**Hand-over after the visit to the fire brigade**

The brigade covers road tunnels and warehouses. It wants a radio-controlled firefighting robot on tracks, with a fan that drives out smoke and throws water mist, and a water monitor. Crews will use it after little training, and the brigade's own workshop will service it. We expect 20 a year at a middle price.

**Carrying**
- It rides on their lorry: at most 3.2 m long, 1.8 m wide, 2.6 m high with the fan level, and 2.6 t ready to run.

**Driving**
- 7 km/h on the level, 25° ramps and 120 mm kerbs.
- 100 mm of hose or rubble must pass between the tracks.
- Full travel and full air are never needed together.
- A dead robot is pulled out by one towing point, with 16 kN.

**Water and air**
- Two DN80 hoses feed it at 10 bar; the line is rated at 16 bar.
- Monitor: 60 L/s. Its jet pushes back with up to 3.2 kN, in any direction.
- Fan: 45,000 m³/h with 7 L/s of mist, aimed 65° to either side and from level to 35° up.
- Two hours at full air without a stop.

**Surroundings and safety**
- Radiant heat, soot, dirty water, broken masonry. The robot must cool itself, also when the radio link or its power is lost.
- Emergency stop to ISO 13850. A lost link must stop all motion and hold the robot on a ramp.
- Blades out of reach to ISO 13857.
- On-board supply 24 V, as on their vehicles.
- Routine service must need no lifting gear.

**Our side**
We are a special-vehicle builder with machining, fabrication, painting and assembly. Outside suppliers offer castings, forgings, mouldings, extrusions, spinnings, electronics, hydraulics and fire fittings.

**Design reasoning**

**What the brief asks in forces**

I budget 2,300 kg with fluids, so the weight is 22.6 kN. A 25° ramp with a tenth for rolling drag needs 22.6 × (0.423 + 0.091) = 11.6 kN of pull. On a kerb two pods may carry everything, 11.3 kN each. The monitor pushes with 3.2 kN, and one towing eye must take 16 kN.

**Diesel, not batteries**

At full air the fan's rotor takes 33 kW. Two hours of that, at 90% efficiency, is 73 kWh, or some 490 kg of batteries at 0.15 kWh/kg. A 55 kW diesel with its pumps weighs 313 kg. It drives everything heavy by oil: 33 kW for the fan at 24 V would be nearly 1,400 A. Small drives and valves run on 24 V.

**Four rocking pods**

Two long tracks would be simpler and turn more easily, but they balance on a kerb's edge. Four pods, each on a pivot 770 mm from the middle, keep their belts down. A 120 mm kerb over 522 mm between the end wheels tips a pod 13°, and 20° once the edge is under the pivot, 357 mm from the idler. The stops are at 20° too; the pod's angle to the hull has to be worked out.

The price is scrub. Turning on the spot at a friction of 0.6 needs 0.6 × 22.6 × 0.77 / 1.33 = 7.85 kN a side, or 585 N m a sprocket. That is just over the rated 560 N m and under the 900 N m peak.

- **Pull:** 560 N m at 149 mm gives 3.76 kN a pod, 15 kN in all.
- **Speed:** 150 rpm × 13 teeth × 72 mm is 8.4 km/h. With 5% leakage in the motors it takes 76 L/min a side; each 35 cm³ pump gives 86. A flow divider keeps a lifted pod from taking all the oil.
- **Pivot:** a 70 mm stub axle in 42CrMo4. 11.3 kN at 177 mm from its shoulder gives 60 MPa, and a side push of 6.8 kN at the ground, 200 mm below, adds 40. Turned from quenched and tempered bar, thick enough for its 150 mm flange, it yields at 550 MPa, but the shoulder's corner is drawn sharp: add a radius and work out its fatigue. Greased bronze bushes suit the slow rocking.
- **Belt tension:** the spring is preloaded to 16 mm × 670 N/mm = 10.7 kN. Rated pull loads the idler with 7.5 kN, so it stays put; peak pull, 12.1 kN, moves it 2 mm.
- **Side plates:** the travel drive hangs on the inner plate alone, so that one is 15 mm and the outer one 10 mm.

**A plate hull**

At 20 a year nothing pays for dies. Frame and skin are laser-cut, folded and welded. Two 20 mm S355 rails carry the stub axles and end in towing eyes; a 5 mm belly and two end plates join them. At the eye, 16 kN on two 17 × 20 mm ligaments is 24 MPa, against a yield of 345. Panels are 2 to 4 mm sheet. A cage of 50 mm square tube bolts on after the engine is in, and carries the fan.

**The monitor low in front**

On top of the fan its jet would push at about 2.4 m, a tipping moment of 7.7 kN m, and an 80 mm water joint would have to turn. On a front platform the axis is at 722 mm: 2.3 kN m, against 22.6 × 0.665 = 15 kN m that holds the robot sideways. The platform hangs on eight M12 screws in rows 90 mm apart. The worst aim, 30° down, pulls 3.2 × 421 / 90 / 4 = 3.7 kN on each screw of the lower row.

The main is 88.9 × 3 stainless pipe. At 60 L/s the water runs at 11 m/s, with 0.6 bar of velocity pressure; a 76.1 × 3 pipe would double that. A grip coupling takes up length and angle between hull and platform.

**A fan that clears its own deck**

Trunnions at mid-length would balance the fan. But at 40° half its 1,423 mm length and its 916 mm inlet drop 808 mm below the pins, so the level fan would top out at 2.55 m. I put the pins under the casing near the inlet; the level height is then 2.34 m.

- **Tilt:** 245 kg, taken 0.5 m ahead of the pins, with 12 kg of water at the mouth, needs 1.34 kN m. Two 50 mm cylinders at 30 bar give 3.6 kN m at their shortest lever, 304 mm. Valves on the barrels hold the fan if a hose bursts.
- **Slew:** pointed across a 25° ramp, the fan and its water turn it with about 390 N m. The worm drive is rated at 600 N m, and holds without a brake. At 9°/s, 390 N m takes 61 W; the 250 W motor leaves room for the worm's losses.
- **Rotor:** 28 cm³ at 260 bar gives 110 N m at 2,930 rpm. The fan's pump takes 42 kW and the auxiliaries 8 kW. That leaves 5 kW for the tracks, so the controller cuts the fan when they need more.
- **Mist:** 64 nozzles of 7.5 L/min, 8 L/s.

The inlet bell and outlet cone are spun aluminium, since spinning needs only a mandrel. The cast impeller is bought, balanced. The M8 hole in each front cheek arm runs right through, since at 21 mm deep it would leave under 1 mm of floor.

**Bought units**

Engine, pumps, travel drives, belts, slewing drive, rotary union, monitor, valves, cameras and radio are bought. Each needs tooling or approval that 20 robots cannot repay.

**Stopping, and staying cool**

The stop button or the radio's watchdog opens a safety relay. Pumps centre, spring brakes close, fuel is cut, and the main and mist valves shut. The spray valve works the other way: its spring opens it without power, so curtains and sprays run while the hoses are charged.

**Lines across moving joints**

Water, oil, power and data pass the slew axis in the rotary union, and reach the fan in free loops. Each pod's lines are tied at the cross plate, with a free bow beyond it for the rocking. The bow must never be tied.

**Building and servicing**

Break the laser-cut edges of guards and panels before coating, as sharp ones cut hands and shed paint. Weld and paint the hull. Lay in the water line, bolt on the platform and tighten the grip coupling last. Fit pods, engine and tanks, then cage, panels, the fan from its bench, monitor and pod guards. Hatches on four thumb screws open to filters on the right and batteries on the left. The strainers' bowls come out through the belly.

**Check against the brief**

- Length: met, 2.86 of 3.2 m with the monitor level. Width: met, 1.63 of 1.8 m. Height with the fan level: met, 2.34 of 2.6 m.
- Mass: 2.3 t estimated; to be weighed.
- Speed: met by calculation, 8.4 km/h against 7.
- Ramp: the drives give 15 kN against 11.6, but at a friction of 0.6 the ground holds only 0.6 × 22.6 × 0.906 = 12.3 kN; grip and tipping to be tested. A jet aimed straight uphill adds 3.2 kN to the weight's 9.6, and 12.8 kN would slide the robot back even braked. So an inclinometer on the right wing gives the controller the slope, and the main valve stays shut where the grip can't hold both; the test sets that angle.
- Kerb: to be tested. The rear pods meet it idler first, with the axle only 135 mm up.
- Room between the tracks: met on level ground, 112 mm against 100, under the rails' pivot lobes.
- Towing: met at the eye. At a friction of 0.6, 13.6 kN drags the robot on the level even with its brakes on. Up a 25° ramp it takes 12.3 + 9.6 = 21.9 kN, so a hand pump for the brakes and a bypass for the motors must be added.
- Hoses and supply: met, two DN80 inlets and 24 V.
- Water line at 16 bar: hoop stress 24 MPa in the pipe; to be tested.
- Monitor flow: the unit is rated at 80 L/s; 60 L/s at 10 bar to be tested.
- Air: to be tested. Mist: 8 L/s nominal, to be tested through the union.
- Aim: met, ±75° for 65° and 0 to 40° for 35°.
- Running time: about 36 L usable at 15 L/h is 2.4 h; to be tested.
- Stop, lost link and self-cooling: provided; to be tested. Still to be shown: performance level c for the stop (ISO 13850), and 9.6 / 4 × 149 = 358 N m at each sprocket from its spring brake on the ramp.
- Soot, dirty water and masonry: to be tested. Radiant heat: the brigade must still name a level.
- Blades: met. At the inlet 19 mm slots stand over 300 mm off, where 120 would do. The outlet's blades are 1 m in, beyond an arm, but a bare 612 mm mouth would admit head and shoulders. The grille in the mouth ring leaves openings of at most 115 mm, and ISO 13857 allows 120 mm from 850 mm off. Its 10 mm bars cover 9% of the mouth; that costs some air, so the air test must include it.
- Service: the hatches open to filters and batteries, but an oil hose 84 mm over the batteries blocks them, as they must rise over 150 mm to pass the hatch's edge: reroute it; lifting them out is then to be tested. Price: not costed.

**Weak spots, still open**

- At the recoil stop each idler bearing sees 8.7 kN, above its static rating of about 7.8. The idler needs 6305s, rated at about 11, in larger seats.
- The inner pod plate twists under the one-sided drive, an estimated half degree at peak torque. Its stress and the belt's run have to be worked out.
- The inlet bell passes the slewing drive by about 10 mm, and the treads pass the body by about 8 mm. Sum the tolerances; taller tilt brackets and trimmed sills would give room.
- With a front pod at its upper stop, its hoses lie against the platform. Chafed through, they would spray oil, so they wear woven nylon sleeves from cross plate to travel drive, and a rubber trim covers the rear edge of the platform's skirts. The sleeves are not drawn. The contact itself must go, by cutting back the skirts or leading the hoses clear.
- All electrical loads but the starter together draw 60 A; the alternator gives 55, and the missing 5 A take 10 of the batteries' 70 Ah in two hours.
- The control board's plugs are not drawn. They have closed housings, with 4 poles for the supply, 6 for the valves and 10 for the pumps, so that they cannot be swapped.

design.py (build123d, millimetres) builds the pieces and their assembly, and ends with product, the parts list, where each made piece names the folder of its shop programs. Its other words: bodies: what moves as one, the first standing still; joins: how the copies of a body hold; joints: a tree, each at 0 in the pose drawn; stops: copies that meet at the end of a range; loops: pins that close a linkage; couples: gears, screws, belts and cables; springs: their two ends; cables: drawn only; order: each copy with the way it comes from, and how far; show: about six seconds of the product at work; yearly: how many are made in a year; spec: the ratings, loads, sizes and flows of such a product; drives: what moves each axis; tools: tool points with their payload. Part 1 of 7:

FILE: design.py
"""Four-track smoke-exhaust and firefighting robot: diesel-hydraulic, with a slewing mist fan and a front monitor.
x is forward, y is left. Frame plates and panels are drawn in the body's coordinates, fan pieces about the centre of the outlet."""

import functools
import math

from build123d import *


UP, DOWN, FORE, AFT, LEFT, RIGHT = (0, 0, 1), (0, 0, -1), (1, 0, 0), (-1, 0, 0), (0, 1, 0), (0, -1, 0)
SIDES, HANDS = (-1, 1), ("Right", "Left")
PODS = [(1, -1), (1, 1), (-1, -1), (-1, 1)]  # end, side
CLEAR = {3: 3.4, 4: 4.5, 5: 5.5, 6: 6.6, 8: 9, 10: 11, 12: 13.5, 16: 17.5}
PITCH = {3: 0.5, 4: 0.7, 5: 0.8, 6: 1.0, 8: 1.25, 10: 1.5, 12: 1.75, 13.16: 1.337, 16: 2.0, 20: 2.5, 20.96: 1.814, 47.8: 2.309}
G_QUARTER, G_BRANCH = 13.16, 47.8  # G1/4 and G1 1/2 pipe threads
SKIN, BEND_RADIUS, CORNER_GAP, SEAM = 2, 1.5, 0.3, 0.4  # panel sheet; inside radius in thicknesses
MESH_PITCH, MESH_HOLE = 22, 18

# Pods: x runs from the pivot toward the sprocket, "out" from the middle of the belt away from the body
POD_X, POD_Y, POD_Z, ROCK = 770, 665, 200, 20
BELT_WIDTH, BELT_PITCH, BELT_LINKS, CARCASS, TREAD = 230, 72, 31, 16, 14  # the pitch holds at the cords, in the middle of the carcass
GUIDE_HEIGHT, GUIDE_YS, WHEEL_GAP = 16, (15, 31), 34  # the lugs, and half the room between the twin treads that straddle them
TREAD_BAR = [(-26, 15), (14, 15), (27, 58), (22, 114), (-18, 114), (-14, 62)]
SPROCKET_AT, SPROCKET_ROOT, SPROCKET_TIP, SPROCKET_TEETH, SPROCKET_THICK = (344, -10), 141, 157, 13, 20
IDLER_AT, IDLER_R, IDLER_WAIST, IDLER_HALF = (-357, -65), 105, 50, 54
ROLLER_XS, ROLLER_Z, ROLLER_R, ROLLER_WAIST = (-15, 75, 165), -130, 40, 22
BEARING_BORE, BEARING_D, BEARING_WIDTH = 25, 52, 15  # 6205
SEAL_BORE, SEAL_WIDTH, SEAL_ROOM, SPACER = 35, 7, 8, 10  # shaft seal DIN 3760 AS 35x52x7, and the spacer that it runs on
END_PLAY, AXLE_HOLE = 1, 25.4  # the play at each end of a wheel takes up paint and weld shrinkage
SKID_X, SKID_LIFT, SKID_SOLE, SKID_RAMP, SKID_ANGLE, SKID_BEND, SKID_BAR = -154, 4, 106, 40, 20, 50, (30, 20, 3)  # the bar as width, depth and edge radius
POD_GAP, POD_PLATE, POD_SOLE = 65, 10, -154  # half the room between the side plates, the outer one's thickness and their lower edge
INNER_THICK = 15  # the inner plate alone carries the overhung travel drive
POD_TAIL = [(-20, 62, 100), (-405, -22, 25), (-405, -105, 25), (-200, POD_SOLE, 60)]
INNER_PLATE = [*POD_TAIL, (205, POD_SOLE, 60), (464, -122, 110), (464, 124, 115)]
OUTER_PLATE = [*POD_TAIL, (200, POD_SOLE, 15), (200, -26), (183, -20, 4), (183, 0, 4), (200, 6), (200, 62, 15)]  # a tooth passes the notch as the sprocket goes on
# The spring is captive on its guide at 10.7 kN, nearly three times the track's rated pull; the nuts move guide, spring and idler together and leave that preload as it is
RECOIL, TAKE_UP, LET_OFF, SPRING_X, SPRING_FITTED, SPRING_FREE, SPRING_D, SPRING_WIRE, SPRING_COILS = 10, 15, 22, -233, 155, 171, 104, 20, 4
YOKE_BACK, GUIDE_FLANGE, GUIDE_FLANGE_D, GUIDE_D, GUIDE_NECK, GUIDE_WASHER, ROD_LONG, ROD_IN, ABUTMENT_X, ABUTMENT = 15, 12, 90, 60, 36, 8, 250, 24, 110, 20
SLOT_COVER = (-40, 70, -32, 32)  # about the idler's axle
TUBE_D, TUBE_IN, TUBE_OUT, BUSH_D, BUSH_FLANGE, STUB_D, STUB_PLAY, NIPPLE_OUT = 96, -171, 79, 80, 6, 70, 0.15, -100
STOP_X, STOP_OUT, STOP_D, STOP_BAR_TOP = 170, -159, 40, 29
DRIVE_D, DRIVE_LONG, DRIVE_BOLT_R, DRIVE_BOLTS, HUB_D, HUB_BOLT_R, HUB_BOLTS = 145, 275, 93, 16, 140, 86, 8
PORT_FACE, WORK_PORT, WORK_PORT_OUT, ELBOW_HIGH, ELBOW_RISE, ELBOW_LONG = 55, 20, -165, 32, 20, 62
ELBOW_FLATS, STUD_HEAD, SWIVEL_NUT_Z, SWIVEL_NUT = 27, 7, 9, 14
GUARD_THICK, GUARD_RISE = 3, 0.1
GUARD_CREASES = [(135, 40), (150, 58), (135, 150), (95, 185)]  # out and height over the pivot
GUARDS = {  # skirt as (x, height), step as the x of its two ends, band like the skirt, chamfer like the step, the top as (x, out), then the posts as (x, z)
    1: ([(-234, 40), (275, 40), (313, -124), (126, -150)], (-240, 272), [(-240, 66), (-244, 66), (-244, 58), (-330, 58), (-478, 120), (-484, 150), (150, 150), (235, 112)],
        (-455, 75), [(72, -45), (10, -78), (-440, -78), (-455, -45)], [(-150, 0), (183, 25), (183, -75)]),
    -1: ([(-320, 40), (215, 40), (165, -10), (-128, -130), (-225, -114)], (-328, 220), [(-337, 87), (-235, 150), (440, 150), (463, 118), (308, 58)],
         (-140, 385), [(395, -78), (280, -78), (260, -45), (30, -45), (10, -78), (-90, -78), (-135, -55)], [(145, 25), (-235, -35), (-140, -108)])}

# Chassis
RAIL_Y, RAIL_THICK, BELLY_Z, BELLY_THICK, HULL_X, HULL_TOP, CROSS_X, CROSS_THICK = 450, 20, 260, 5, 925, 438, 560, 10
RIB_Y, RIB_THICK, TOW_EYE, TOW_EYE_R, SHACKLE_HOLE = 135, 8, (-960, 442), 30, 26
HOSE_Z, HOSE_SLOT, END_SLOT_Y, END_SLOT, CROSS_SLOT_Y, CROSS_SLOT = 345, 90, 330, 40, 270, 160
HOSE_BOW = [(595, 0), (730, 100), (865, 0)]  # the slack of a pod's hoses, as x and rise
WING_Z, WING_THICK, WING_IN, WING_XS, WING_LIP = 510, 5, 335, (-780, 745), 575
GUSSET_XS, SILL_Y, SILL_THICK, SILL_Z = (-560, -180, 170, 550), 580, 3, 425
SILL_CHIN = [(902, 410), (932, 425)]  # sill, bars and apron end on this line, clear of the tread of a pod at its stop
SILL = [(-812, 405), *SILL_CHIN, (932, 458), (790, 540), (768, 540), (762, 504), (-812, 504)]
SILL_XS = (-770, -540, -310, 322, 515, 708, 840, 900)
SKIRT_Y, SKIRT = 635, [(-229, 505), (320, 505), (233, 350), (-121, 350)]
OUTRIGGER_Z, OUTRIGGER_THICK = 380, 20
PLATFORM_Z, PLATFORM_THICK, PLATFORM_BACK, PLATFORM_LOW, PLATFORM = 443, 5, 15, 295, [(925, 432), (992, 412), (1260, 225)]
PLATFORM_EDGE = [(992, 424), (992, 402), (1035, 402), (1055, 385), (1063.5, 340)]  # the trimmed rear edge of its skirts, as (x, z)
CORNER_SCREW_AT, CORNER_LUG = (970, 402), 12
MAIN_Z, MAIN_D, MAIN_WALL, ELBOW_R, TEE_RUN, VALVE_LONG = 342, 88.9, 3, 76, 172, 97  # DN80
NIPPLE_LONG, GROOVE_AT, GROOVE_WIDE, GROOVE_D, PIPE_GAP, COUPLING_BOLT_Y = 100, 15.9, 7.9, 84.9, 3, 68  # grooved ends to ISO 6182-12
GRIP_LONG, GRIP_GAP, GRIP_LOCK = 94, 10, 24  # the grip coupling takes up 10 mm either way and 2 degrees
FLANGE_SQUARE, FLANGE_THICK, FLANGE_BOLTS, INLET_WIDE, INLET_SCREWS = 140, 15, 56, 216, (92, 40)
PN16_D, PN16_CIRCLE, PN16_THICK, PN16_FACE_D, PN16_RAISED = 200, 160, 20, 138, 3  # DN80 PN16 flange with raised face, EN 1092, eight M16
GASKET_BORE, GASKET, GASKET_EAR, GASKET_ROOM = 89, 2, 24, 146  # EN 1514-1; the plates stand clear of both joints, so their bolts clamp the gasket alone
RISER_SCREW_R, BRANCH_LONG, BRANCH_BORE, BRANCH_THREAD, STRAINER_LONG, BOWL_HOLE = 86, 95, 38, 20, 100, 90
MIST_OUTLET, SPRAY_OUTLETS = (0, 60), [(v, z) for z in (60, 84) for v in (-11, 11)]  # height over the valve's axis, and distance from its inlet
TUBE, TUBE_WALL, TUBE_CORNER, CAGE_Y, POST_XS, BEAM_XS, CAGE_TOP, FOOT_THICK = 50, 5, 10, 545, (-560, 170), (-875, -500, -230, 170), 1282, 10
DECK_THICK, DECK_XS, PAD_THICK, PAD_Y = 4, (-935, 210), 12, 190  # the deck's tread pattern is left off

# Body panels, as (x, z)
BODY_Y, LIP, FACE_Y = 640, 45, 472
PROFILE = [(-948, 1365), (-477, 1365), (214, 1292), (755, 1015), (792, 706), (757, 510), (-795, 510), (-986, 885)]
PANEL_SCREW_XS, PANEL_SCREW_Z = (-694, -264, 175), 549
WINDOW = [(-822, 1317), (-851, 1231), (-830, 1153), (-633, 1159), (-607, 1237), (-627, 1322)]
CONSOLE_Y, STOP_BUTTON_AT, KEY_AT, DISPLAY_AT = 612, (-780, 1190), (-695, 1185), (-740, 1268)
SWITCH_PLATE, SWITCH_PLATE_THICK, PLATE_SCREW_AT = [(-845, 1223), (-827, 1157), (-636, 1163), (-616, 1223)], 1, [(-830, 1214), (-816, 1167), (-736, 1169), (-644, 1172), (-630, 1214)]
GILL_OPENING = [(-707, 1112), (-626, 748), (-122, 622), (-205, 1082), (-406, 1168)]
GILL_Y, GILL, GILL_STEP, GILLS = 622, [(-567, 1118), (-337, 1032), (-336, 1071)], (20, -91), 5
TOP_GILL, GILL_SCREEN = [(-436, 1151), (-357, 1123), (-356, 1136), (-407, 1157)], [(-580, 1122), (-500, 748), (-478, 724), (-235, 664), (-310, 1112), (-407, 1154)]
BLADE_AT, BLADE_SLOPE, BLADE_LONG = (-442, 1041), 16.5, 480
HATCH_GAP, HATCH_LEDGE, HATCH_EAR, HATCH_SCREW_AT = 2, 11, 26, [(-530, 739), (-140, 641), (-219, 1070), (-681, 1065)]  # the gills come off as a service hatch
LOUVRE_OPENING = [(-169, 1070), (-89, 625), (-3, 592), (241, 592), (234, 785)]
LOUVRE_LEAN, LOUVRE_FIRST, LOUVRE_PITCH, LOUVRE_SLATS, LOUVRE_DEEP = 0.18, -84, 72, 5, 30
REAR_VENT = [(-434, 1305), (-373, 1190), (-238, 1141), (-306, 1298)]
REAR_VENT_SLOTS = [((-378, 1278), (-315, 1270)), ((-358, 1240), (-298, 1230)), ((-336, 1204), (-281, 1190))]
FRONT_VENT = [(-248, 1300), (-158, 1115), (43, 1107), (125, 1150), (18, 1258), (-75, 1266), (-88, 1296)]
FRONT_VENT_SLOTS = [((-196, 1233), (-96, 1229)), ((-180, 1200), (-68, 1195)), ((-164, 1167), (-48, 1162)), ((-130, 1134), (-28, 1129))]
VENT_SCREW_AT = [[(-416, 1293), (-367, 1199), (-256, 1159)], [(-154, 1124), (40, 1120), (12, 1246)]]
SIDE_CAMERA_AT = (-160, 1272)
HAND_RAIL_Y, HAND_RAIL_THICK, HAND_RAIL_TOP = 618, 20, [(-430, 1408), (315, 1340), (519, 1228)]
HAND_RAIL_FEET, HAND_RAIL_DEEP = [(-465, -405), (-160, -124), (155, 200), (490, 540)], 28
HOOD_Y, HOOD = 342, [(216, 1296), (395, 1296), (785, 1050), (785, 1003), (770, 984)]
LOCK_Z, LOCK_LONG, CAM_LONG, CAM_THICK = 1027, 36, 35, 4
HOOD_SLOTS = [(433, 267), (488, 248), (545, 229), (600, 211), (657, 193)]  # x, half the length
SHOULDER_THICK, FILLER_AT, PLINTH, PLINTH_WALL, PLINTH_CORNER, PLINTH_TOP, NECK_D = 3, (420, 425), 150, 3, 12, 1253, 60  # the plinth has the corners of stock tube
SHOULDER_LIP_YS, SHOULDER_LIP_Z, LIP_SCREW_AT = (348, 469), 978, (362, 990)
STIFFENER_Y, STIFFENER_XS, STIFFENER = 542, (470, 722), (24, 8)  # the rear screw stands clear of the cowl
COWL_XS, COWL_YS, COWL_TOP = (505, 655), (430, 592), 1200
COWL_EAVE, INTAKE_AT, INTAKE_D, INTAKE_UPSTAND, INTAKE_DEEP, INTAKE_LEG, CLEANER_INLET = 1130, (575, 496), 60, 50, 66, 100, (-130, -246, 1195)
NOSE_Y, NOSE_TOP, NOSE_FRONT = 380, 974, (867, 872)
APRON, APRON_LUG_AT, APRON_LUG = [(768, 548), (928, 455)], (915, 276), 12
WALL_THICK, WALL_Y, REAR_THICK = 4, 620, 3
REAR_FOOT_X, WALL_TAB_X, FINGER_XS, FINGER_WIDE, FINGER_THICK, PANEL_TAB_Y = -762, -878, (-370, -100, 115), 30, 12, 562
REAR_COVER_Z, REAR_COVER_XS, REAR_BULGE = 1392, (-945, -495), 115
SWIVEL_Y, SWIVEL_Z, DIFFUSER_AT = 428, 775, (915, 478, 755)
DIFFUSER_DEEP, DEFLECTOR_D, DEFLECTOR_THICK, DEFLECTOR_GAP = 22, 58, 3, 2
SPOT_LAMP_AT, STRIP_LAMP_AT, AERIAL_AT = (722, 450), (532, 904), (-680, -220)
ISOLATOR_AT, ISOLATOR_D, ISOLATOR_FLANGE, ISOLATOR_STUD, ISOLATOR_DEEP = (300, 770), 56, 5, 15, 65  # on the rear wall, as (y, z)

# Inside the body
CRANK_Z, ENGINE_REAR, MOUNT_XS, MOUNT_Y, MOUNT_HIGH = 640, -110, (70, 480, -690), 285, 50  # the last pair carries the pumps' tail
CRADLE_THICK, TAIL_FOOT_Y, ENGINE_FAN_Z = 12, 78, 770
COOLER_XS, COOLER_ZS, COOLER_FOOT, COOLER_STAY, BUFFER_HIGH = (660, 742), (535, 1000), (686, 370), (365, 940), 20  # the foot as (x, y), the stay as (y, z)
DIVIDER_XS, DIVIDER_ZS, DIVIDER_THICK = (-150, -30), (400, 470), 50
TANK_XS, TANK_YS, TANK_TOP, TANK_THICK = (265, 635), (352, 598), 985, 3
DRAIN_Y, SUMP_DRAIN, SOCKET_D, SOCKET_LONG, G_HALF, COLLAR_D, COLLAR_BORE, COLLAR_HIGH = 510, (300, -165), 32, 30, 20.96, 130, 114, 22
BATTERY_XS, BATTERY_Y, BATTERY = (-345, -45), 487, (278, 175, 190)
BATTERY_FRAME, BATTERY_SLEEVE, BATTERY_PAD, BATTERY_BAR_Z = 8, (14, 2.5), 5, 704
BOX_AT, BOX, BOX_WALL, BOX_BASE, BOX_RIM, BOX_RIM_THICK, LID_THICK, LID_GAP, FOAM = (-320, -485), (340, 220, 122), 3, 8, 18, 5, 3, 2, 3
BOARD, BOARD_AT, BOARD_HOLE_INSET, STANDOFF = (150, 100), (-65, -40), 5, 6
SAE_B_PILOT, SAE_B_BOLTS, SAE_C_BOLTS = 101.6, 146, 181

# Turret and fan: the fan's x runs along its axis, from the outlet
SLEW_X, SLEW_RANGE, SLEW_R, SLEW_BORE, SLEW_BOLT_R, TABLE_BOLT_R, TABLE_Z, TABLE_THICK = -30, 75, 170, 170, 145, 120, 1388, 15
WORM_X, WORM_Z, WORM_D, WORM_END, SLEW_MOTOR_X, GEARBOX_XS, GEARBOX_YS = 170, 1341, 72, 130, 252, (206, 298), (-466, -226)  # all lie ahead of the sweep of the inlet bell
UNION_D, UNION_FOOT, UNION_FLANGE, UNION_BOLT_R, HEAD_D, HEAD_TOP, HEAD_PORT_Z, UNION_PLATE = 160, 1070, 10, 105, 120, 1480, 1445, 6
PILOT_PLAY, PILOT_HIGH, PILOT_COLLAR, FORK_R, FORK_WIDE, FORK_PLAY, FORK_LIFT = 0.1, 26, 176, 120, 44, 0.4, 2
TILT_AT, TILT, TILT_RANGE, PIVOT = (-200, 1545), 27.5, (0, 40), (-1200, -335)  # the pivot in the body, and in the fan
LUG_Y, LUG_THICK, BRACKET_THICK, PIN_D, PIN_PLAY, TILT_BUSH_D = 283, 20, 12, 25, 0.1, 32
RAM_FOOT, RAM_HEAD_X, RAM_Y, RAM_CLOSED, RAM_STROKE, RAM_EYE = (130, 1455), -680, 392, 458, 240, 30  # the stroke ends at full tilt
CASING_R, CASING_THICK, CASING_XS, RIM_R, RIM_THICK, RIM_BOLT_R, SADDLE_X = 350, 4, (-1270, -610), 390, 10, 369, -912
SEAT_D, SEAT_XS, SEAT_THICK, VANES, FAN_HOSE_HOLE = 273, (-1000, -800), 15, 7, 46  # the holes pass the hoses' swaged ends
SADDLE_EDGE = [(150, -378, 30), (180, -445), (215, -445), (312, -280), (312, -170)]  # from its arch outward
IMPELLER_X, HUB_R, HUB_LONG, SHAFT_D, BLADES, BLADE_TIP = -1005, 137, 80, 25, 8, 340
BLADE_SECTIONS = [(125, 88, 61), (235, 104, 42), (350, 120, 29)]  # radius, chord and pitch
SPUN_THICK = 3
BELL = [(350, 0), (386, 0, 5), (392, 55, 60), (432, 145, 8), (458, 145)]
CONE = [(305, 0), (316, 0, 5), (346, 497, 8), (388, 497)]
FAIRING = [(5.5, 0), (45, 0, 50), (133.5, 85, 60), (133.5, 125)]
SHROUD_R, SHROUD_XS, SHROUD_CHIN, SLOTS, SLOT_XS, SLOT_WIDTH = 425, (-600, -50), -355, 24, (-247, -131), 26
TOP_COVER_R, TOP_COVER = 430, [(-604, 65), (-1030, 65), (-1365, 168)]
RING_BACK, RING_FACE, RING_THICK, RING_RS, NOZZLE_ROWS, GUARD_POST_R = -110, -56, 10, (315, 410), [(385, 40), (335, 24)], 360
MOUTH_RINGS, MOUTH_POST_D = [(306, 318), (352, 368), (396, 423)], 14
MOUTH_BAR_ZS, MOUTH_BAR = (-186, -62, 62, 186), 10  # the grille's openings are at most 115 wide
FEED_AT, FEED_D, FEED_WALL, FEED_LONG, FLUSH_AT = (362, -45), 42.4, 3.2, 60, (385, -99)
STAY_R, STAY_D, STAY_LONG, CONE_FLANGE_R, CONE_FLANGE_THICK = 362, 25, 30, 395, 8
GRID_SCREWS = 24
GRID_THICK, GRID_GAP, GRID_PITCH, GRID_SPOKE = 5, 19, 24, 14  # the inlet guard stops a hand
CHEEK_Y, CHEEK_TOP, CHEEK_CREASE, CHEEK_LOW = 510, 31, -200, (440, -462)
CHEEK_XS = (-445, -876, -1225)
CHEEK_CHIN = [(-1243, -374), (-1144, -462), (-780, -462)]
CHEEK_RIB_Z, CHEEK_RIB_Y, CHEEK_RIB_THICK, FRONT_ARM_THICK, ARM_SPOTS = -229, 432, 4, 15, [(-655, 464), (-1145, 464)]
MASK = [[(0, 62), (26, 72), (0, 50)], [(0, 30), (17, 34), (10, -18), (0, -18)], [(0, -50), (34, -50), (40, -76), (24, -64), (0, -64)]]
MASK_WINGS = [[(40, 62), (82, 88), (74, 52), (34, 44)], [(30, 28), (72, 38), (66, 4), (28, -6)], [(44, -20), (68, -12), (60, -86), (50, -80)]]

# Monitor, from the middle of its foot
MONITOR_X, MONITOR_Z, MONITOR_PAD, MONITOR_AXIS, MONITOR_TILT, MONITOR_RANGE, NOZZLE_TRAVEL = 1150, 450, 10, (-10, 272), 44, (-30, 90), 25
PAN_WORM_X, PAN_WORM_YS, PAN_WORM_Z, PAN_WORM_D = -72, (-40, 55), 111, 34  # the flange bolts come out under the worm
PAN_MOTOR_X, PAN_MOTOR_Z = -76, 99  # the turret's pipe swings over the motor


# ---------------------------------------------------------------- features that many pieces share
def polar(r, degrees):
    return r * math.cos(math.radians(degrees)), r * math.sin(math.radians(degrees))


def circle_of(r, count, first=0):
    return [polar(r, first + 360 * k / count) for k in range(count)]


def height(a, b, x):
    """The height at x of the line through a and b."""
    return a[1] + (b[1] - a[1]) * (x - a[0]) / (b[0] - a[0])


def whole(half):
    """An outline that is symmetric about its upright axis, from its right half."""
    return [*half, *((-u, v) for u, v in reversed(half) if u)]


def grown(outline, by):
    """An anticlockwise outline moved outward."""
    line = [Vector(p) for p in outline]
    ways = [(q - p).normalized() for p, q in zip(line, line[1:] + line[:1])]
    return [tuple(p + Vector(u.Y + v.Y, -u.X - v.X) / (1 + u.dot(v)) * by)[:2] for p, u, v in zip(line, ways[-1:] + ways, ways)]


def at(point, way=UP):
    """A place whose z axis points along way and whose y axis points upward: where a screw's head bears, or a round piece stands."""
    level_way = Vector(UP).cross(Vector(way))
    return Location(Plane(origin=point, x_dir=level_way if level_way.length > 1e-9 else FORE, z_dir=way))


def on_slope(a, b, y, x=None, z=None, lift=0):
    """The place at x or z on the face through the side-view points a and b, which looks to the left of that line."""
    way = Vector(a[1] - b[1], 0, b[0] - a[0]).normalized()
    x, z = (x, height(a, b, x)) if z is None else (height(a[::-1], b[::-1], z), z)
    return at(Vector(x, y, z) + way * lift, way)


def way_of(place):
    return Plane(place).z_dir


def side(y):
    """The plane at y; sketches on it read x, z and grow toward -y."""
    return Plane.XZ.offset(-y)


def across(x):
    """The plane at x; sketches on it read y, z and grow toward +x."""
    return Plane.YZ.offset(x)


def level(z):
    return Plane.XY.offset(z)


def shape(outline, radius=0):
    """A flat face from its corners; a third number rounds that corner."""
    face = Face(Wire.make_polygon([p[:2] for p in outline]))
    for p in outline:
        if r := p[2] if len(p) > 2 else radius:
            face = face.fillet_2d(r, [min(face.vertices(), key=lambda v: math.dist((v.X, v.Y), p[:2]))])
    return face


def box(u0, u1, v0, v1):
    return [(u0, v0), (u1, v0), (u1, v1), (u0, v1)]


def disc(d, centre=(0, 0)):
    return Face(Wire.make_circle(d / 2, Plane(origin=centre)))


def slot(a, b, width):
    """A slot with round ends about the centres a and b."""
    a, b = Vector(a), Vector(b)
    along = (b - a).normalized() * (width / 2)
    out = Vector(-along.Y, along.X)
    return Face(Wire([Edge.make_line(a - out, b - out), Edge.make_three_point_arc(b - out, b + along, b + out),
                      Edge.make_line(b + out, a + out), Edge.make_three_point_arc(a + out, a - along, a - out)]))


def slab(plane, outline, thick, cut=(), radius=0, mode=Mode.ADD):
    """Extrudes an outline, less the faces that lie inside it."""
    face = outline if isinstance(outline, Face) else shape(outline, radius)
    face = Face(face.outer_wire(), [c.outer_wire() for c in cut])
    add(Solid.extrude(plane * face, plane.z_dir * thick), mode=mode)


def pierce(plane, faces, depth):
    add([Solid.extrude(plane.offset(-1) * f, plane.z_dir * (depth + 1)) for f in faces], clean=False, mode=Mode.SUBTRACT)


def block(x0, x1, y0, y1, z0, z1, radius=0, mode=Mode.ADD):
    slab(level(z0), box(x0, x1, y0, y1), z1 - z0, radius=radius, mode=mode)


def rod(start, end, d, mode=Mode.ADD):
    way = Vector(end) - Vector(start)
    add(Solid.make_cylinder(d / 2, way.length, Plane(origin=start, z_dir=way)), mode=mode)


def turned(section, place=Location(), mode=Mode.ADD):
    """Revolves a section of (radius, z) about z."""
    add(Solid.revolve(Plane.XZ * shape(section), 360, Axis.Z).moved(place), mode=mode)


def drill(places, d, depth, start=-0.5):
    """A hole along the shank of each screw, from start to depth under its head."""
    add([Solid.make_cylinder(d / 2, depth - start, Plane(origin=(0, 0, -depth))).moved(p) for p in places], clean=False, mode=Mode.SUBTRACT)


def honeycomb(u0, u1, v0, v1):
    """The hexagonal holes of a grille."""
    rise = MESH_PITCH * math.sqrt(3) / 2
    rows, columns = int((v1 - v0) / rise), int((u1 - u0) / MESH_PITCH)
    u, v = (u0 + u1 - (columns - 1) * MESH_PITCH) / 2, (v0 + v1 - (rows - 1) * rise) / 2
    return [shape([(u + (i + j % 2 / 2) * MESH_PITCH + du, v + j * rise + dv) for du, dv in circle_of(MESH_HOLE / math.sqrt(3), 6, 30)])
            for j in range(rows) for i in range(columns - j % 2)]


def normal_of(corners):
    return sum((p.cross(q) for p, q in zip(corners, corners[1:] + corners[:1])), Vector()).normalized()


def fold(facets, thick, out):
    """A sheet folded over flat facets, which give its outer skin; out is the way that the first one faces.
    Each further facet is bent from the first before it that shares an edge; other shared edges stay open corners."""
    inside = BEND_RADIUS * thick
    facets = [[Vector(p) for p in f] for f in facets]
    sides = lambda k: list(zip(facets[k], facets[k][1:] + facets[k][:1]))
    meets = lambda k, a, b: next((n for n, (p, q) in enumerate(sides(k)) if (p - a).length + (q - b).length < 0.01), None)
    if normal_of(facets[0]).dot(Vector(out)) < 0:
        facets[0].reverse()
    back, bends = [[0] * len(f) for f in facets], []
    for k in range(1, len(facets)):
        parent = next(j for j in range(k) if any(meets(k, a, b) is not None or meets(k, b, a) is not None for a, b in sides(j)))
        if any(meets(k, a, b) is not None for a, b in sides(parent)):
            facets[k].reverse()
        for j in range(k):
            for m, (a, b) in enumerate(sides(j)):
                if (n := meets(k, b, a)) is not None:
                    first, second = normal_of(facets[j]), normal_of(facets[k])
                    angle, convex = first.get_angle(second), first.cross(second).dot(b - a) > 0
                    skin = inside + thick * convex
                    back[j][m] = back[k][n] = (skin if j == parent else thick) * math.tan(math.radians(angle / 2)) + CORNER_GAP * (j != parent)
                    if j == parent:
                        bends.append((j, m, k, n, angle, skin if convex else -skin))
    solids, edges = [], []
    for k, setback in enumerate(back):
        normal, ends = normal_of(facets[k]), []
        lines = [(a + normal.cross((b - a).normalized()) * s, (b - a).normalized(), (b - a).length, s) for (a, b), s in zip(sides(k), setback)]
        for (p, u, length, s), (q, v, _, t) in zip(lines[-1:] + lines[:-1], lines):
            turn = u.cross(v).dot(normal)
            ends.append([p + u * ((q - p).cross(v).dot(normal) / turn)] * 2 if abs(turn) > (0.01 if abs(s - t) < 0.01 else 0.2) else [p + u * length, q])
        corners = [p for a, b in ends for p in ([a] if (a - b).length < 1e-6 else [a, b])]
        solids.append(Solid.extrude(Face(Wire.make_polygon(corners)), normal * -thick))
        edges.append([(ends[n][1], ends[(n + 1) % len(ends)][0]) for n in range(len(ends))])
    for j, m, k, n, angle, skin in bends:
        (a, b), (d, c), normal = edges[j][m], edges[k][n], normal_of(facets[j])
        way = (b - a).normalized()
        start = a + way * (max(0, (c - a).dot(way)) + thick * bool(back[j][m - 1]))
        end = b + way * (min(0, (d - b).dot(way)) - thick * bool(back[j][(m + 1) % len(back[j])]))
        section = Face(Wire.make_polygon([start, end, end - normal * thick, start - normal * thick]))
        solids.append(Solid.revolve(section, angle, Axis(start - normal * skin, way if skin > 0 else -way)))
    add(solids[0].fuse(*solids[1:], tol=1e-4))


def lip(a, b, way, cut=(0, 0)):
    """The facet that stands off the edge from a to b by the vector way, its far corners cut back."""
    a, b, way = Vector(a), Vector(b), Vector(way)
    along = (b - a).normalized()
    return [a, b, b + way - along * cut[1], a + way + along * cut[0]]


def shell(outside, thick, x0, x1, seam=90, cut=()):
    """A sheet rolled about x to a seam at that angle, less what the cutters take from its skin; all edges are square to the sheet."""
    gap = math.degrees(SEAM / outside)
    skin = Face.revolve(Edge.make_line((x0, outside, 0), (x1, outside, 0)).rotate(Axis.X, seam + gap / 2), 360 - gap, Axis.X)
    skin = max((skin.cut(*cut) if cut else skin).faces(), key=lambda f: f.area)
    point = skin.position_at(0.5, 0.5)
    add(Solid.thicken(skin, -thick if skin.normal_at(point).dot(Vector(0, point.Y, point.Z)) > 0 else thick))


def radial(x, r, degrees):
    """The place on a cylinder about x."""
    return at((x, *polar(r, degrees)), (0, *polar(1, degrees)))


def punch(place, face):
    """A cutter through the skin at that place."""
    return Solid.extrude(Pos(0, 0, -20) * face, (0, 0, 40)).moved(place)


def spun(mandrel, thick):
    """The section of a spun sheet, whose inside follows the mandrel's (radius, z, corner radius)."""
    line, outer = [Vector(p[:2]) for p in mandrel], []
    ways = [(q - p).normalized() for p, q in zip(line, line[1:])]
    for p, row, u, v in zip(line, mandrel, ways[:1] + ways, ways + ways[-1:]):
        out = Vector(u.Y + v.Y, -u.X - v.X) / (1 + u.dot(v)) * thick
        outer.append((p.X + out.X, p.Y + out.Y, *(r + math.copysign(thick, u.cross(v).Z) for r in row[2:])))
    return [*mandrel, *reversed(outer)]


def ring(inside, outside, z0, z1, edge=0.5):
    """The section of a sleeve with broken edges."""
    a, b = inside / 2, outside / 2
    return [(a + edge, z0), (b - edge, z0), (b, z0 + edge), (b, z1 - edge), (b - edge, z1), (a + edge, z1), (a, z1 - edge), (a, z0 + edge)]


def flat(plane, outline, thick, cut=(), radius=0, holes=()):
    """A plain plate; holes are (places, diameter, depth) for its screws."""
    with BuildPart() as plate:
        slab(plane, outline, thick, cut, radius)
        for row in holes:
            drill(*row)
    return plate.part


def revolved(section, holes=()):
    with BuildPart() as piece:
        turned(section)
        for row in holes:
            drill(*row)
    return piece.part


def left_hand(right):
    with BuildPart() as left:
        add(right)
        mirror(about=Plane.XZ, mode=Mode.REPLACE)
    return left.part


# ---------------------------------------------------------------- standard screws and nuts
FLATS = {4: 7, 6: 10, 8: 13, 10: 16, 12: 18, 16: 24, 20: 30}
CAP_HEAD = {3: 5.5, 4: 7, 5: 8.5, 6: 10, 8: 13, 10: 16, 12: 18, 16: 24}
BUTTON_HEAD = {4: 7.6, 5: 9.5, 6: 10.5, 8: 14}
HEX_HEAD = {8: 5.3, 10: 6.4, 12: 7.5, 16: 10}
NUT_HOLE = {4: 5.4, 6: 8.7, 8: 10.5}


def hexagon(flats):
    return circle_of(flats / math.sqrt(3), 6)


@functools.cache
def make_screw(name):
    standard, size = name.split(",")[0].split()
    d, length = map(int, size[1:].split("x"))
    tip = min(0.6, 0.12 * d)
    with BuildPart() as screw:
        turned([(0, -length), (d / 2 - tip, -length), (d / 2, tip - length), (d / 2, 0), (0, 0)])
        if standard == "ISO4017":
            slab(Plane.XY, hexagon(FLATS[d]), HEX_HEAD[d])
        else:
            r, high = (CAP_HEAD[d] / 2, d) if standard == "ISO4762" else (BUTTON_HEAD[d] / 2, 0.55 * d)
            turned([(0, 0), (r, 0), *([(r, 0.9 * d), (r - 0.1 * d, d)] if standard == "ISO4762" else [(r, 0.15 * high), (0.8 * r, 0.65 * high), (0.45 * r, high)]), (0, high)])
            slab(level(0.45 * high), hexagon(0.6 * d if standard == "ISO7380" else 0.8 * d), high, mode=Mode.SUBTRACT)
    return screw.part


def make_nut(d, high):
    return flat(Plane.XY, hexagon(FLATS[d]), high, [disc(d)])


def make_sheet_nut(d):
    """A self-clinching nut M4 or M6, or a weld nut M8; its collar lies under z = 0, in the sheet."""
    body, high = {4: (disc(7.9), 2), 6: (disc(11), 4), 8: (hexagon(14), 6.5)}[d]
    with BuildPart() as nut:
        slab(Plane.XY, body, high, [disc(d)])
        slab(level(-0.9), disc(NUT_HOLE[d] - 0.1 * (d == 8)), 0.9, [disc(d)])
    return nut.part


# ---------------------------------------------------------------- pods
def pod_flat(pod, out=0):
    """Places a piece that is drawn in the pod's side view, about its own middle plane."""
    return Location((pod[0] * POD_X, pod[1] * (POD_Y + out), POD_Z), (0, 0, 0 if pod[0] > 0 else 180))


def pod_round(pod, spot, out, way=1):
    """Places a round piece at a spot of the side view, pointing outboard or inboard."""
    return at((pod[0] * (POD_X + spot[0]), pod[1] * (POD_Y + out), POD_Z + spot[1]), (0, pod[1] * way, 0))


def pod_along(pod, x, way=1):
    """Places a piece on the tensioner's axis."""
    return at((pod[0] * (POD_X + x), pod[1] * POD_Y, POD_Z + SPRING_Z), (pod[0] * way, 0, 0))


def pattern(place, spots, z=0):
    return [place * Pos(u, v, z) for u, v in spots]


ROLLERS, SPRING_Z = [(x, ROLLER_Z) for x in ROLLER_XS], IDLER_AT[1]
ROLLER_HUB, IDLER_HUB = (half - END_PLAY - SPACER + SEAL_ROOM for half in (POD_GAP, IDLER_HALF))
WHEELS = [*((spot, ROLLER_HUB) for spot in ROLLERS), (IDLER_AT, IDLER_HUB)]
POD_FACE, POD_BACK = POD_GAP + POD_PLATE, POD_GAP + INNER_THICK
AXLE_HALF, AXLE_OUT = (POD_FACE + POD_BACK) / 2, (POD_FACE - POD_BACK) / 2
SEAT_X, GUIDE_LONG = SPRING_X + SPRING_FITTED, SPRING_FITTED + YOKE_BACK
DRIVE_HOLES, HUB_HOLES = circle_of(DRIVE_BOLT_R, DRIVE_BOLTS), circle_of(HUB_BOLT_R, HUB_BOLTS, 22.5)
WORK_PORTS, FERRULE = [at((sx * WORK_PORT, PORT_FACE, WORK_PORT_OUT), LEFT) for sx in SIDES], Pos(0, 0, ELBOW_HIGH) * Rot(0, 90 - ELBOW_RISE, 0)
STUB_HOLES, CAP_HOLES, STUB_FLANGE = circle_of(58, 6), circle_of(18, 2), 20
STUB_SHOULDER = POD_Y + TUBE_IN - BUSH_FLANGE - RAIL_Y
STUB_LONG = POD_Y + TUBE_OUT + BUSH_FLANGE - RAIL_Y + 0.5
STOP_LONG = round(OUTRIGGER_Z - POD_Z - STOP_BAR_TOP / math.cos(math.radians(ROCK)) - (STOP_X + STOP_D / 2 - 3) * math.tan(math.radians(ROCK)), 1)


def wheel_section(r, waist, hub):
    """Twin treads that run beside the track's lugs and windows, with a seat for a 6205 bearing and its seal at each end, M7.
    The room between the seals is packed with water-resistant grease for life."""
    seat, floor = BEARING_D / 2 - 0.01, hub - SEAL_ROOM - BEARING_WIDTH
    half = [(waist, WHEEL_GAP), (r - 1, WHEEL_GAP), (r, WHEEL_GAP + 1), (r, hub - 1), (r - 1, hub), (seat + 0.5, hub), (seat, hub - 0.5), (seat, floor), (21, floor), (21, floor - 2), (17.5, floor - 2)]
    return [*half, *((u, -v) for u, v in reversed(half))]


def pin_section(d, z0, z1, edge=0.8):
    return [(0, z0), (d / 2 - edge, z0), (d / 2, z0 + edge), (d / 2, z1 - edge), (d / 2 - edge, z1), (0, z1)]


def bush_section(bore, outside, long, flange_d, flange, tight):
    """Pressed in with that interference, which closes the bore by two thirds as much; the flange lies below z = 0."""
    r = (outside + tight) / 2
    return [(bore / 2 + 0.5, -flange), (flange_d / 2, -flange), (flange_d / 2, 0), (r, 0), (r, long - 1), (r - 0.5, long), (bore / 2 + 0.5, long), (bore / 2, long - 0.5), (bore / 2, 0.5 - flange)]


ROLLER, IDLER = wheel_section(ROLLER_R, ROLLER_WAIST, ROLLER_HUB), wheel_section(IDLER_R, IDLER_WAIST, IDLER_HUB)
ROLLER_AXLE, IDLER_AXLE = (pin_section(BEARING_BORE, -AXLE_HALF - play, AXLE_HALF + play) for play in (END_PLAY, 0.5))  # both go in from the side, through the two plates
WHEEL_SPACER = ring(BEARING_BORE + 0.06, SEAL_BORE, 0, SPACER, 1)
AXLE_WASHER, WASHER, GUARD_POST = 5, 2, ring(CLEAR[10], 26, 0, GUARD_CREASES[0][0] - GUARD_THICK - POD_FACE)
PIVOT_BUSH = bush_section(STUB_D, BUSH_D, 55, TUBE_D - 2, BUSH_FLANGE, 0.08)
PIVOT_TUBE, NIPPLE = ring(BUSH_D, TUBE_D, TUBE_IN, TUBE_OUT, 1), at((TUBE_D / 2, 0, NIPPLE_OUT), FORE)
STUB_AXLE = [(0, 0), (74, 0), (75, 1), (75, STUB_FLANGE - 1), (74, STUB_FLANGE), (44, STUB_FLANGE), (44, STUB_SHOULDER), ((STUB_D - STUB_PLAY) / 2, STUB_SHOULDER),
             ((STUB_D - STUB_PLAY) / 2, STUB_LONG - 2), (STUB_D / 2 - 1, STUB_LONG), (0, STUB_LONG)]
STOP_POST = pin_section(STOP_D, -STOP_LONG, 0, 3)
SPRING_GUIDE = [(0, -GUIDE_FLANGE), (GUIDE_FLANGE_D / 2 - 1, -GUIDE_FLANGE), (GUIDE_FLANGE_D / 2, 1 - GUIDE_FLANGE), (GUIDE_FLANGE_D / 2, 0), (GUIDE_D / 2, 0), (GUIDE_D / 2, SPRING_FITTED - RECOIL),
                (GUIDE_NECK / 2, SPRING_FITTED - RECOIL), (GUIDE_NECK / 2, GUIDE_LONG - 1), (GUIDE_NECK / 2 - 1, GUIDE_LONG), (0, GUIDE_LONG)]


def pod_plate(outline, thick, cut):
    idler_slot = slot((IDLER_AT[0] - TAKE_UP, SPRING_Z), (IDLER_AT[0] + LET_OFF, SPRING_Z), AXLE_HOLE)
    return flat(side(thick / 2), outline, thick, [disc(TUBE_D + 0.4), idler_slot, *(disc(AXLE_HOLE, spot) for spot in ROLLERS), *cut])


def make_inner_pod_plate():
    x, z = SPROCKET_AT
    return pod_plate(INNER_PLATE, INNER_THICK, [disc(DRIVE_D + 0.6, SPROCKET_AT), *(disc(CLEAR[12], (x + u, z + v)) for u, v in DRIVE_HOLES)])


def make_outer_pod_plate():
    """A spanner reaches each nut of the adjuster through a window."""
    windows = [shape(box(x, x + 24, SPRING_Z - 40, SPRING_Z + 50), 8) for x in (ABUTMENT_X - 26, ABUTMENT_X + ABUTMENT + 2)]
    return pod_plate(OUTER_PLATE, POD_PLATE, [*windows, *(disc(10, spot) for guard in GUARDS.values() for spot in guard[-1])])


def make_pod_web():
    return flat(across(-175), box(-POD_GAP, POD_GAP, SPRING_Z + SPRING_D / 2 + 3, 22), POD_PLATE)


def make_spring_abutment():
    return flat(across(ABUTMENT_X), box(-POD_GAP, POD_GAP, SPRING_Z - 32, 52), ABUTMENT, [disc(20.6, (0, SPRING_Z))])


def make_stop_bar():
    return flat(side(10), whole([(55, -64), (222, 2), (222, STOP_BAR_TOP), (80, STOP_BAR_TOP), (42, 64)]), 20, [disc(TUBE_D + 0.4)], radius=6)


def make_pivot_tube():
    return revolved(PIVOT_TUBE, [([NIPPLE], 6, (TUBE_D - BUSH_D) / 2 + 1)])


def make_grease_nipple():
    """DIN 71412 A, M6."""
    with BuildPart() as nipple:
        turned([(1.25, -5.5), (2.4, -5.5), (3, -4.9), (3, 3), (2.45, 4.4), (2.45, 5.8), (3.25, 6.8), (3.25, 7.9), (1.6, 10.5), (1, 10.5), (1, 10), (0, 10), (0, 3), (1.25, 3)])
        slab(Plane.XY.rotated((0, 0, 30)), hexagon(7), 3, [disc(2.5)])
        with Locations((0, 0, 9.6)):
            Sphere(0.9)  # the ball that closes it
    return nipple.part


def make_pivot_bush():
    return revolved(PIVOT_BUSH)


def make_stub_axle():
    return revolved(STUB_AXLE, [(pattern(Location(), STUB_HOLES, STUB_FLANGE), CLEAR[16], STUB_FLANGE + 1), (pattern(Location(), CAP_HOLES, STUB_LONG), 12, 28)])


def make_pivot_cap():
    return flat(Plane.XY, disc(TUBE_D - 2), POD_PLATE, [disc(CLEAR[12], spot) for spot in CAP_HOLES])


def make_stop_post():
    return revolved(STOP_POST, [([Location()], 12, 26)])


def make_roller():
    return revolved(ROLLER)


def make_idler():
    return revolved(IDLER)


def axle(section):
    end = section[-1][1]
    return revolved(section, [([at((0, 0, end)), at((0, 0, -end), DOWN)], 12, 28)])


def make_roller_axle():
    return axle(ROLLER_AXLE)


def make_idler_axle():
    return axle(IDLER_AXLE)


def make_wheel_spacer():
    """The seal runs on its ground face. Retaining compound holds it on the axle and closes its bore."""
    return revolved(WHEEL_SPACER)


def make_wheel_seal():
    """z runs from the grease side to the dust lip."""
    r, rim, w = SEAL_BORE / 2, BEARING_D / 2, SEAL_WIDTH
    return revolved([(rim - 2, 0), (rim - 0.6, 0), (rim, 0.7), (rim, w - 0.7), (rim - 0.6, w), (r + 1.5, w), (r, w - 0.5), (r, w - 1), (r + 1.5, w - 2), (r, 2.2), (r, 1.8),
                     (r + 1.5, 0.4), (r + 2.5, 0.8), (r + 2.5, w - 2), (rim - 2, w - 2)])

def make_skid():
    """Carries the belt beside its lugs where a kerb or a brick pushes it up between idler and first roller."""
    half, (run, rise) = SKID_SOLE / 2, polar(SKID_RAMP, SKID_ANGLE)
    with BuildPart() as skid:
        with BuildLine(Plane.XZ) as middle:
            FilletPolyline((-half - run, rise), (-half, 0), (half, 0), (half + run, rise), radius=SKID_BEND)
        with BuildSketch(Plane((-half - run, 0, rise), LEFT, (run, 0, -rise))):
            RectangleRounded(*SKID_BAR)
        sweep(path=middle.line)
    return skid.part


def make_end_washer():
    return flat(Plane.XY, disc(44), AXLE_WASHER, [disc(CLEAR[12])])


def make_axle_washer():
    """Keeps a roller's axle in; its screw draws it against the axle's end, and not against the plate."""
    return flat(Plane.XY, disc(36), AXLE_WASHER, [disc(CLEAR[12])])


def make_slot_cover():
    """Keeps the idler's axle in, and the dirt out of its slot."""
    return flat(side(AXLE_WASHER / 2), box(*SLOT_COVER), AXLE_WASHER, [disc(CLEAR[12])], 14)


def make_washer():
    return flat(Plane.XY, disc(20), WASHER, [disc(10.5)])


def make_inner_ring():
    return flat(Plane.XY, disc(33.6), BEARING_WIDTH, [disc(BEARING_BORE)])


def make_outer_ring():
    return flat(Plane.XY, disc(BEARING_D), BEARING_WIDTH, [disc(34.2)])


def make_yoke_arm():
    x, half = IDLER_AT[0] - 32, SPRING_D / 2
    outline = [(x, SPRING_Z - 32, 20), (SPRING_X, SPRING_Z - half), (SPRING_X, SPRING_Z + half), (x, SPRING_Z + 32, 20)]
    return flat(side(POD_PLATE / 2), outline, POD_PLATE, [disc(BEARING_BORE + 0.3, IDLER_AT)])


def make_yoke_back():
    half = SPRING_D / 2
    return flat(across(SPRING_X - YOKE_BACK), box(-IDLER_HALF, IDLER_HALF, SPRING_Z - half, SPRING_Z + half), YOKE_BACK, [disc(GUIDE_NECK + 0.5, (0, SPRING_Z))])


def make_spring_guide():
    """The yoke slides on its neck, and its shoulder ends the recoil. The screw in its tip draws the spring up to its preload."""
    return revolved(SPRING_GUIDE, [([Pos(0, 0, GUIDE_LONG)], 16, 45), ([at((0, 0, -GUIDE_FLANGE), DOWN)], 20, ROD_IN + 6)])


def make_guide_washer():
    return flat(Plane.XY, disc(60), GUIDE_WASHER, [disc(CLEAR[16])])


def make_tension_rod():
    return revolved(pin_section(20, -ROD_LONG, 0, 0.6))


def make_recoil_spring():
    return flat(Plane.XY, disc(SPRING_D), SPRING_FITTED, [disc(SPRING_D - 2 * SPRING_WIRE)])


def make_sprocket():
    with BuildPart() as sprocket:
        with BuildSketch(level(-SPROCKET_THICK / 2)):
            Circle(SPROCKET_ROOT)
            with PolarLocations(0, SPROCKET_TEETH, start_angle=180):
                add(shape([(SPROCKET_ROOT - 5, -13), (SPROCKET_TIP, -6, 3), (SPROCKET_TIP, 6, 3), (SPROCKET_ROOT - 5, 13)]))
            Circle(HUB_D / 2 + 0.2, mode=Mode.SUBTRACT)
        extrude(amount=SPROCKET_THICK)
        drill(pattern(Location(), HUB_HOLES, SPROCKET_THICK / 2), CLEAR[12], SPROCKET_THICK + 1)
    return sprocket.part


def make_travel_motor():
    """The fixed part of the travel drive; z = 0 is the middle of the belt."""
    with BuildPart() as case:
        r = DRIVE_D / 2
        turned([(0, -DRIVE_LONG), (52, -DRIVE_LONG), (54, 4 - DRIVE_LONG), (r - 6, 4 - DRIVE_LONG, 4), (r, 12 - DRIVE_LONG, 4), (r, -POD_GAP), (108, -POD_GAP), (108, -47), (80, -47), (80, -31), (45, -31), (45, 30), (0, 30)])
        block(-40, 40, PORT_FACE, r + 1, -215, -120, mode=Mode.SUBTRACT)
        for x in (-22, 22):  # the brake's port on either side
            slab(Plane.XZ.offset(-50), [(x + u, v - 200) for u, v in hexagon(17)], -11)
        drill(WORK_PORTS, G_HALF, 14)
        drill([at((u, v, -POD_GAP), DOWN) for u, v in DRIVE_HOLES], 12, 19)
    return case.part


def make_hose_elbow():
    """The swaged end of a travel drive's hose. Its swivel nut goes on a straight stud in the port, so the elbow itself is never turned."""
    with BuildPart() as elbow:
        rod((0, 0, -12), (0, 0, SWIVEL_NUT_Z), G_HALF)
        slab(Plane.XY, hexagon(ELBOW_FLATS), STUD_HEAD)
        slab(level(SWIVEL_NUT_Z), hexagon(ELBOW_FLATS), SWIVEL_NUT)
        rod((0, 0, SWIVEL_NUT_Z + SWIVEL_NUT), FERRULE.position, 16)
        pipe([FERRULE.position, (FERRULE * Pos(0, 0, 28)).position], 16)
        turned([(0, 26), (13, 26, 2), (13, ELBOW_LONG), (0, ELBOW_LONG)], FERRULE)
    return elbow.part


def make_travel_hub():
    """The planetary hub that the motor turns."""
    r = HUB_D / 2
    with BuildPart() as hub:
        turned([(45.05, -30), (102, -30), (102, -SPROCKET_THICK / 2), (r, -SPROCKET_THICK / 2), (r, 48), (r - 5, 54), (44, 54), (42, 60), (0, 60), (0, 30.5), (45.05, 30.5)])
        drill(pattern(Location(), HUB_HOLES, -SPROCKET_THICK / 2), 12, 21)
        for u, v in circle_of(55, 4, 45):
            slab(level(53), [(u + a, v + b) for a, b in hexagon(13)], 6)
    return hub.part


def belt_line(lift):
    """The line round sprocket, last roller and idler, lift outside the belt's running face."""
    wheels = [(Vector(SPROCKET_AT), SPROCKET_ROOT + lift), (Vector(IDLER_AT), IDLER_R + lift), (Vector(ROLLERS[-1]), ROLLER_R + lift)]
    turns = [math.degrees(math.atan2((q - p).Y, (q - p).X) - math.acos((r - s) / (q - p).length)) for (p, r), (q, s) in zip(wheels, wheels[1:] + wheels[:1])]
    rim = lambda k, angle: wheels[k % 3][0] + Vector(polar(wheels[k % 3][1], angle))
    arc = lambda k, a, b: Edge.make_three_point_arc(rim(k, a), rim(k, a + (b - a) % 360 / 2), rim(k, b))
    return Wire([edge for k, angle in enumerate(turns) for edge in (arc(k, turns[k - 1], angle), Edge.make_line(rim(k, angle), rim(k + 1, angle)))])


def make_track():
    cords = belt_line(CARCASS / 2)
    nose = cords.param_at_point(Vector(SPROCKET_AT) + (SPROCKET_ROOT + CARCASS / 2, 0)) + 0.5 / BELT_LINKS

    def link(k):
        point, way = cords @ ((nose + k / BELT_LINKS) % 1), cords % ((nose + k / BELT_LINKS) % 1)
        return Location(Plane((point.X, 0, point.Y), (way.X, 0, way.Y), (way.Y, 0, -way.X))) * Pos(0, 0, -CARCASS / 2)

    bar = Solid.make_loft([Wire.make_polygon([(u, v, CARCASS - 5) for u, v in TREAD_BAR]),
                           Wire.make_polygon([(u * 0.7, 19 + (v - 15) * 0.82, CARCASS + TREAD) for u, v in TREAD_BAR])], ruled=True)
    guide = Solid.extrude(side(GUIDE_YS[0]) * shape([(-17, 3), (17, 3), (9, -GUIDE_HEIGHT), (-9, -GUIDE_HEIGHT)]), (0, GUIDE_YS[1] - GUIDE_YS[0], 0))
    with BuildPart() as track:
        slab(side(BELT_WIDTH / 2), Face(belt_line(CARCASS)), BELT_WIDTH, [Face(belt_line(0))])
        add([link(k + half / 2) * Rot(0, 0, 180 * half) * bar for k in range(BELT_LINKS) for half in (0, 1)])
        add([link(k + 0.5) * Rot(0, 0, turn) * guide for k in range(BELT_LINKS) for turn in (0, 180)])
        add([link(k) * Solid.make_box(38, 26, 30, Plane((-19, -13, -6))) for k in range(BELT_LINKS)], mode=Mode.SUBTRACT)  # windows for the sprocket's teeth
        block(-600, 600, -BELT_WIDTH, BELT_WIDTH, -POD_Z - 20, -POD_Z, mode=Mode.SUBTRACT)
    return track.part


def guard(end, sy):
    """A pod's guard, about the pivot in the middle of the belt."""
    skirt, step, band, top_xs, top, posts = GUARDS[end]
    (foot, low), (ledge, band_low), (brow, band_top), (crown, high) = GUARD_CREASES
    spot = lambda x, out, up: (end * x, sy * out, up + GUARD_RISE * x)
    ledge_line = [spot(x, ledge, band_low) for x in step]
    brow_line = [spot(x, brow, band_top) for x, up in band if up == band_top]
    crown_line = [spot(x, crown, high) for x in top_xs]
    with BuildPart() as cover:
        fold([[spot(x, foot, up) for x, up in skirt],
              [spot(skirt[0][0], foot, low), spot(skirt[1][0], foot, low), *ledge_line[::-1]],
              [*(spot(x, height((band_low, ledge), (band_top, brow), up), up) for x, up in band), *ledge_line[::-1]],
              [*brow_line, *crown_line[::-1]],
              [*crown_line, *(spot(x, out, high) for x, out in top)]], GUARD_THICK, (0, sy, 0))
        drill([at((end * x, sy * foot, z), (0, sy, 0)) for x, z in posts], CLEAR[10], GUARD_THICK + 1)
    return cover.part


def make_front_right_guard():
    return guard(1, -1)


def make_front_left_guard():
    return left_hand(guard(1, -1))


def make_rear_right_guard():
    return guard(-1, -1)


def make_rear_left_guard():
    return left_hand(guard(-1, -1))


def make_guard_post():
    return revolved(GUARD_POST)


STUBS = [pod_round(pod, (0, 0), RAIL_Y - POD_Y) for pod in PODS]
STOP_POSTS = [Pos(end * POD_X + way * STOP_X, sy * (POD_Y + STOP_OUT), OUTRIGGER_Z) for end, sy in PODS for way in (1, -1)]
GUIDE_WASHERS = [pod_along(pod, SPRING_X - YOKE_BACK, -1) for pod in PODS]
BEARINGS = [pod_round(pod, spot, way * (hub - SEAL_ROOM - BEARING_WIDTH), way) for pod in PODS for spot, hub in WHEELS for way in (1, -1)]
AXLE_ENDS = [pod_round(pod, spot, AXLE_OUT + way * (AXLE_HALF + END_PLAY), way) for pod in PODS for spot in ROLLERS for way in (1, -1)]
HOSE_ELBOWS = [Location(Plane((end * (POD_X + SPROCKET_AT[0] + sx * WORK_PORT), sy * (POD_Y + WORK_PORT_OUT), POD_Z + SPROCKET_AT[1] + PORT_FACE), (-end, -sy, 0), UP)) for end, sy in PODS for sx in SIDES]
GUARD_POSTS = [pod_round(pod, spot, POD_FACE) for pod in PODS for spot in GUARDS[pod[0]][-1]]
SCREWS = {
    "Stub axle screw": ("ISO4762 M16x40", [p for stub in STUBS for p in pattern(stub, STUB_HOLES, STUB_FLANGE)]),
    "Pivot cap screw": ("ISO4017 M12x30", [p for stub in STUBS for p in pattern(stub, CAP_HOLES, STUB_LONG + POD_PLATE)]),
    "Stop post screw": ("ISO4017 M12x35", [p * Pos(0, 0, OUTRIGGER_THICK) for p in STOP_POSTS]),
    "Roller screw": ("ISO4017 M12x25", [p * Pos(0, 0, AXLE_WASHER) for p in AXLE_ENDS]),
    "Idler screw": ("ISO4017 M12x25", [pod_round(pod, IDLER_AT, AXLE_OUT + way * (AXLE_HALF + 0.5 + AXLE_WASHER), way) for pod in PODS for way in (1, -1)]),
    "Preload screw": ("ISO4017 M16x45", [p * Pos(0, 0, GUIDE_WASHER) for p in GUIDE_WASHERS]),
    "Travel drive screw": ("ISO4762 M12x30", [p for pod in PODS for p in pattern(pod_round(pod, SPROCKET_AT, -POD_BACK, -1), DRIVE_HOLES)]),
    "Sprocket screw": ("ISO4762 M12x35", [p for pod in PODS for p in pattern(pod_round(pod, SPROCKET_AT, SPROCKET_THICK / 2), HUB_HOLES)]),
    "Guard screw": ("ISO4762 M10x70", [p * Pos(0, 0, GUARD_CREASES[0][0] - POD_FACE + WASHER) for p in GUARD_POSTS]),
}


def holes(name):
    """Where the screws of that name sit."""
    return SCREWS[name][1]


# ---------------------------------------------------------------- chassis, cage and water main
HULL_Y, WING_UNDER, BEAM_Z = RAIL_Y - RAIL_THICK, WING_Z - WING_THICK, CAGE_TOP - TUBE / 2
FINGER_Y = CAGE_Y + (TUBE + FINGER_THICK) / 2
SILL_BAR_TOP, APRON_LOW = SILL_Z + 20, height(*SILL_CHIN, APRON[1][0])
PLATFORM_UNDER, DECK_Z, SLEW_Z = PLATFORM_Z - PLATFORM_THICK, CAGE_TOP + DECK_THICK, CAGE_TOP + PAD_THICK
TEE_X = -HULL_X + CROSS_THICK + FLANGE_THICK
INLET_FLANGE_X, VALVE_X = TEE_X - FLANGE_THICK, TEE_X + TEE_RUN + NIPPLE_LONG + PIPE_GAP
MAIN_X = VALVE_X + VALVE_LONG + PIPE_GAP + NIPPLE_LONG + GRIP_GAP
COUPLINGS, COUPLING_PAD = [Pos(x, 0, MAIN_Z) for x in (VALVE_X - PIPE_GAP / 2, VALVE_X + VALVE_LONG + PIPE_GAP / 2)], 18
COUPLING_HOLES = pattern(Location(), [(0, sy * COUPLING_BOLT_Y) for sy in SIDES], COUPLING_PAD)
GRIP, GRIP_HOLES = Pos(MAIN_X - GRIP_GAP / 2, 0, MAIN_Z), [at((x, -GRIP_LOCK, 67), RIGHT) for x in (-22, 22)]
FLANGE_HOLES = box(-FLANGE_BOLTS, FLANGE_BOLTS, -FLANGE_BOLTS, FLANGE_BOLTS)
PN16_HOLES, SLEW_HOLES, TABLE_HOLES = circle_of(PN16_CIRCLE / 2, 8, 22.5), circle_of(SLEW_BOLT_R, 8, 22.5), circle_of(TABLE_BOLT_R, 8, 22.5)
FEET = [(x, sy * CAGE_Y) for x in POST_XS for sy in SIDES]
MOUNTS = [(x, sy * MOUNT_Y) for x in MOUNT_XS for sy in SIDES]
HOSE_HOLES, SPRAY_RISER, MONITOR_LEAD = [(sy * END_SLOT_Y, HOSE_Z) for sy in SIDES], (688, 414), (1000, -200)
SLEW_LEAD, ENCODER_LEAD = (125, 262), (125, 222)
DECK_LEADS = [AERIAL_AT, SLEW_LEAD, ENCODER_LEAD]
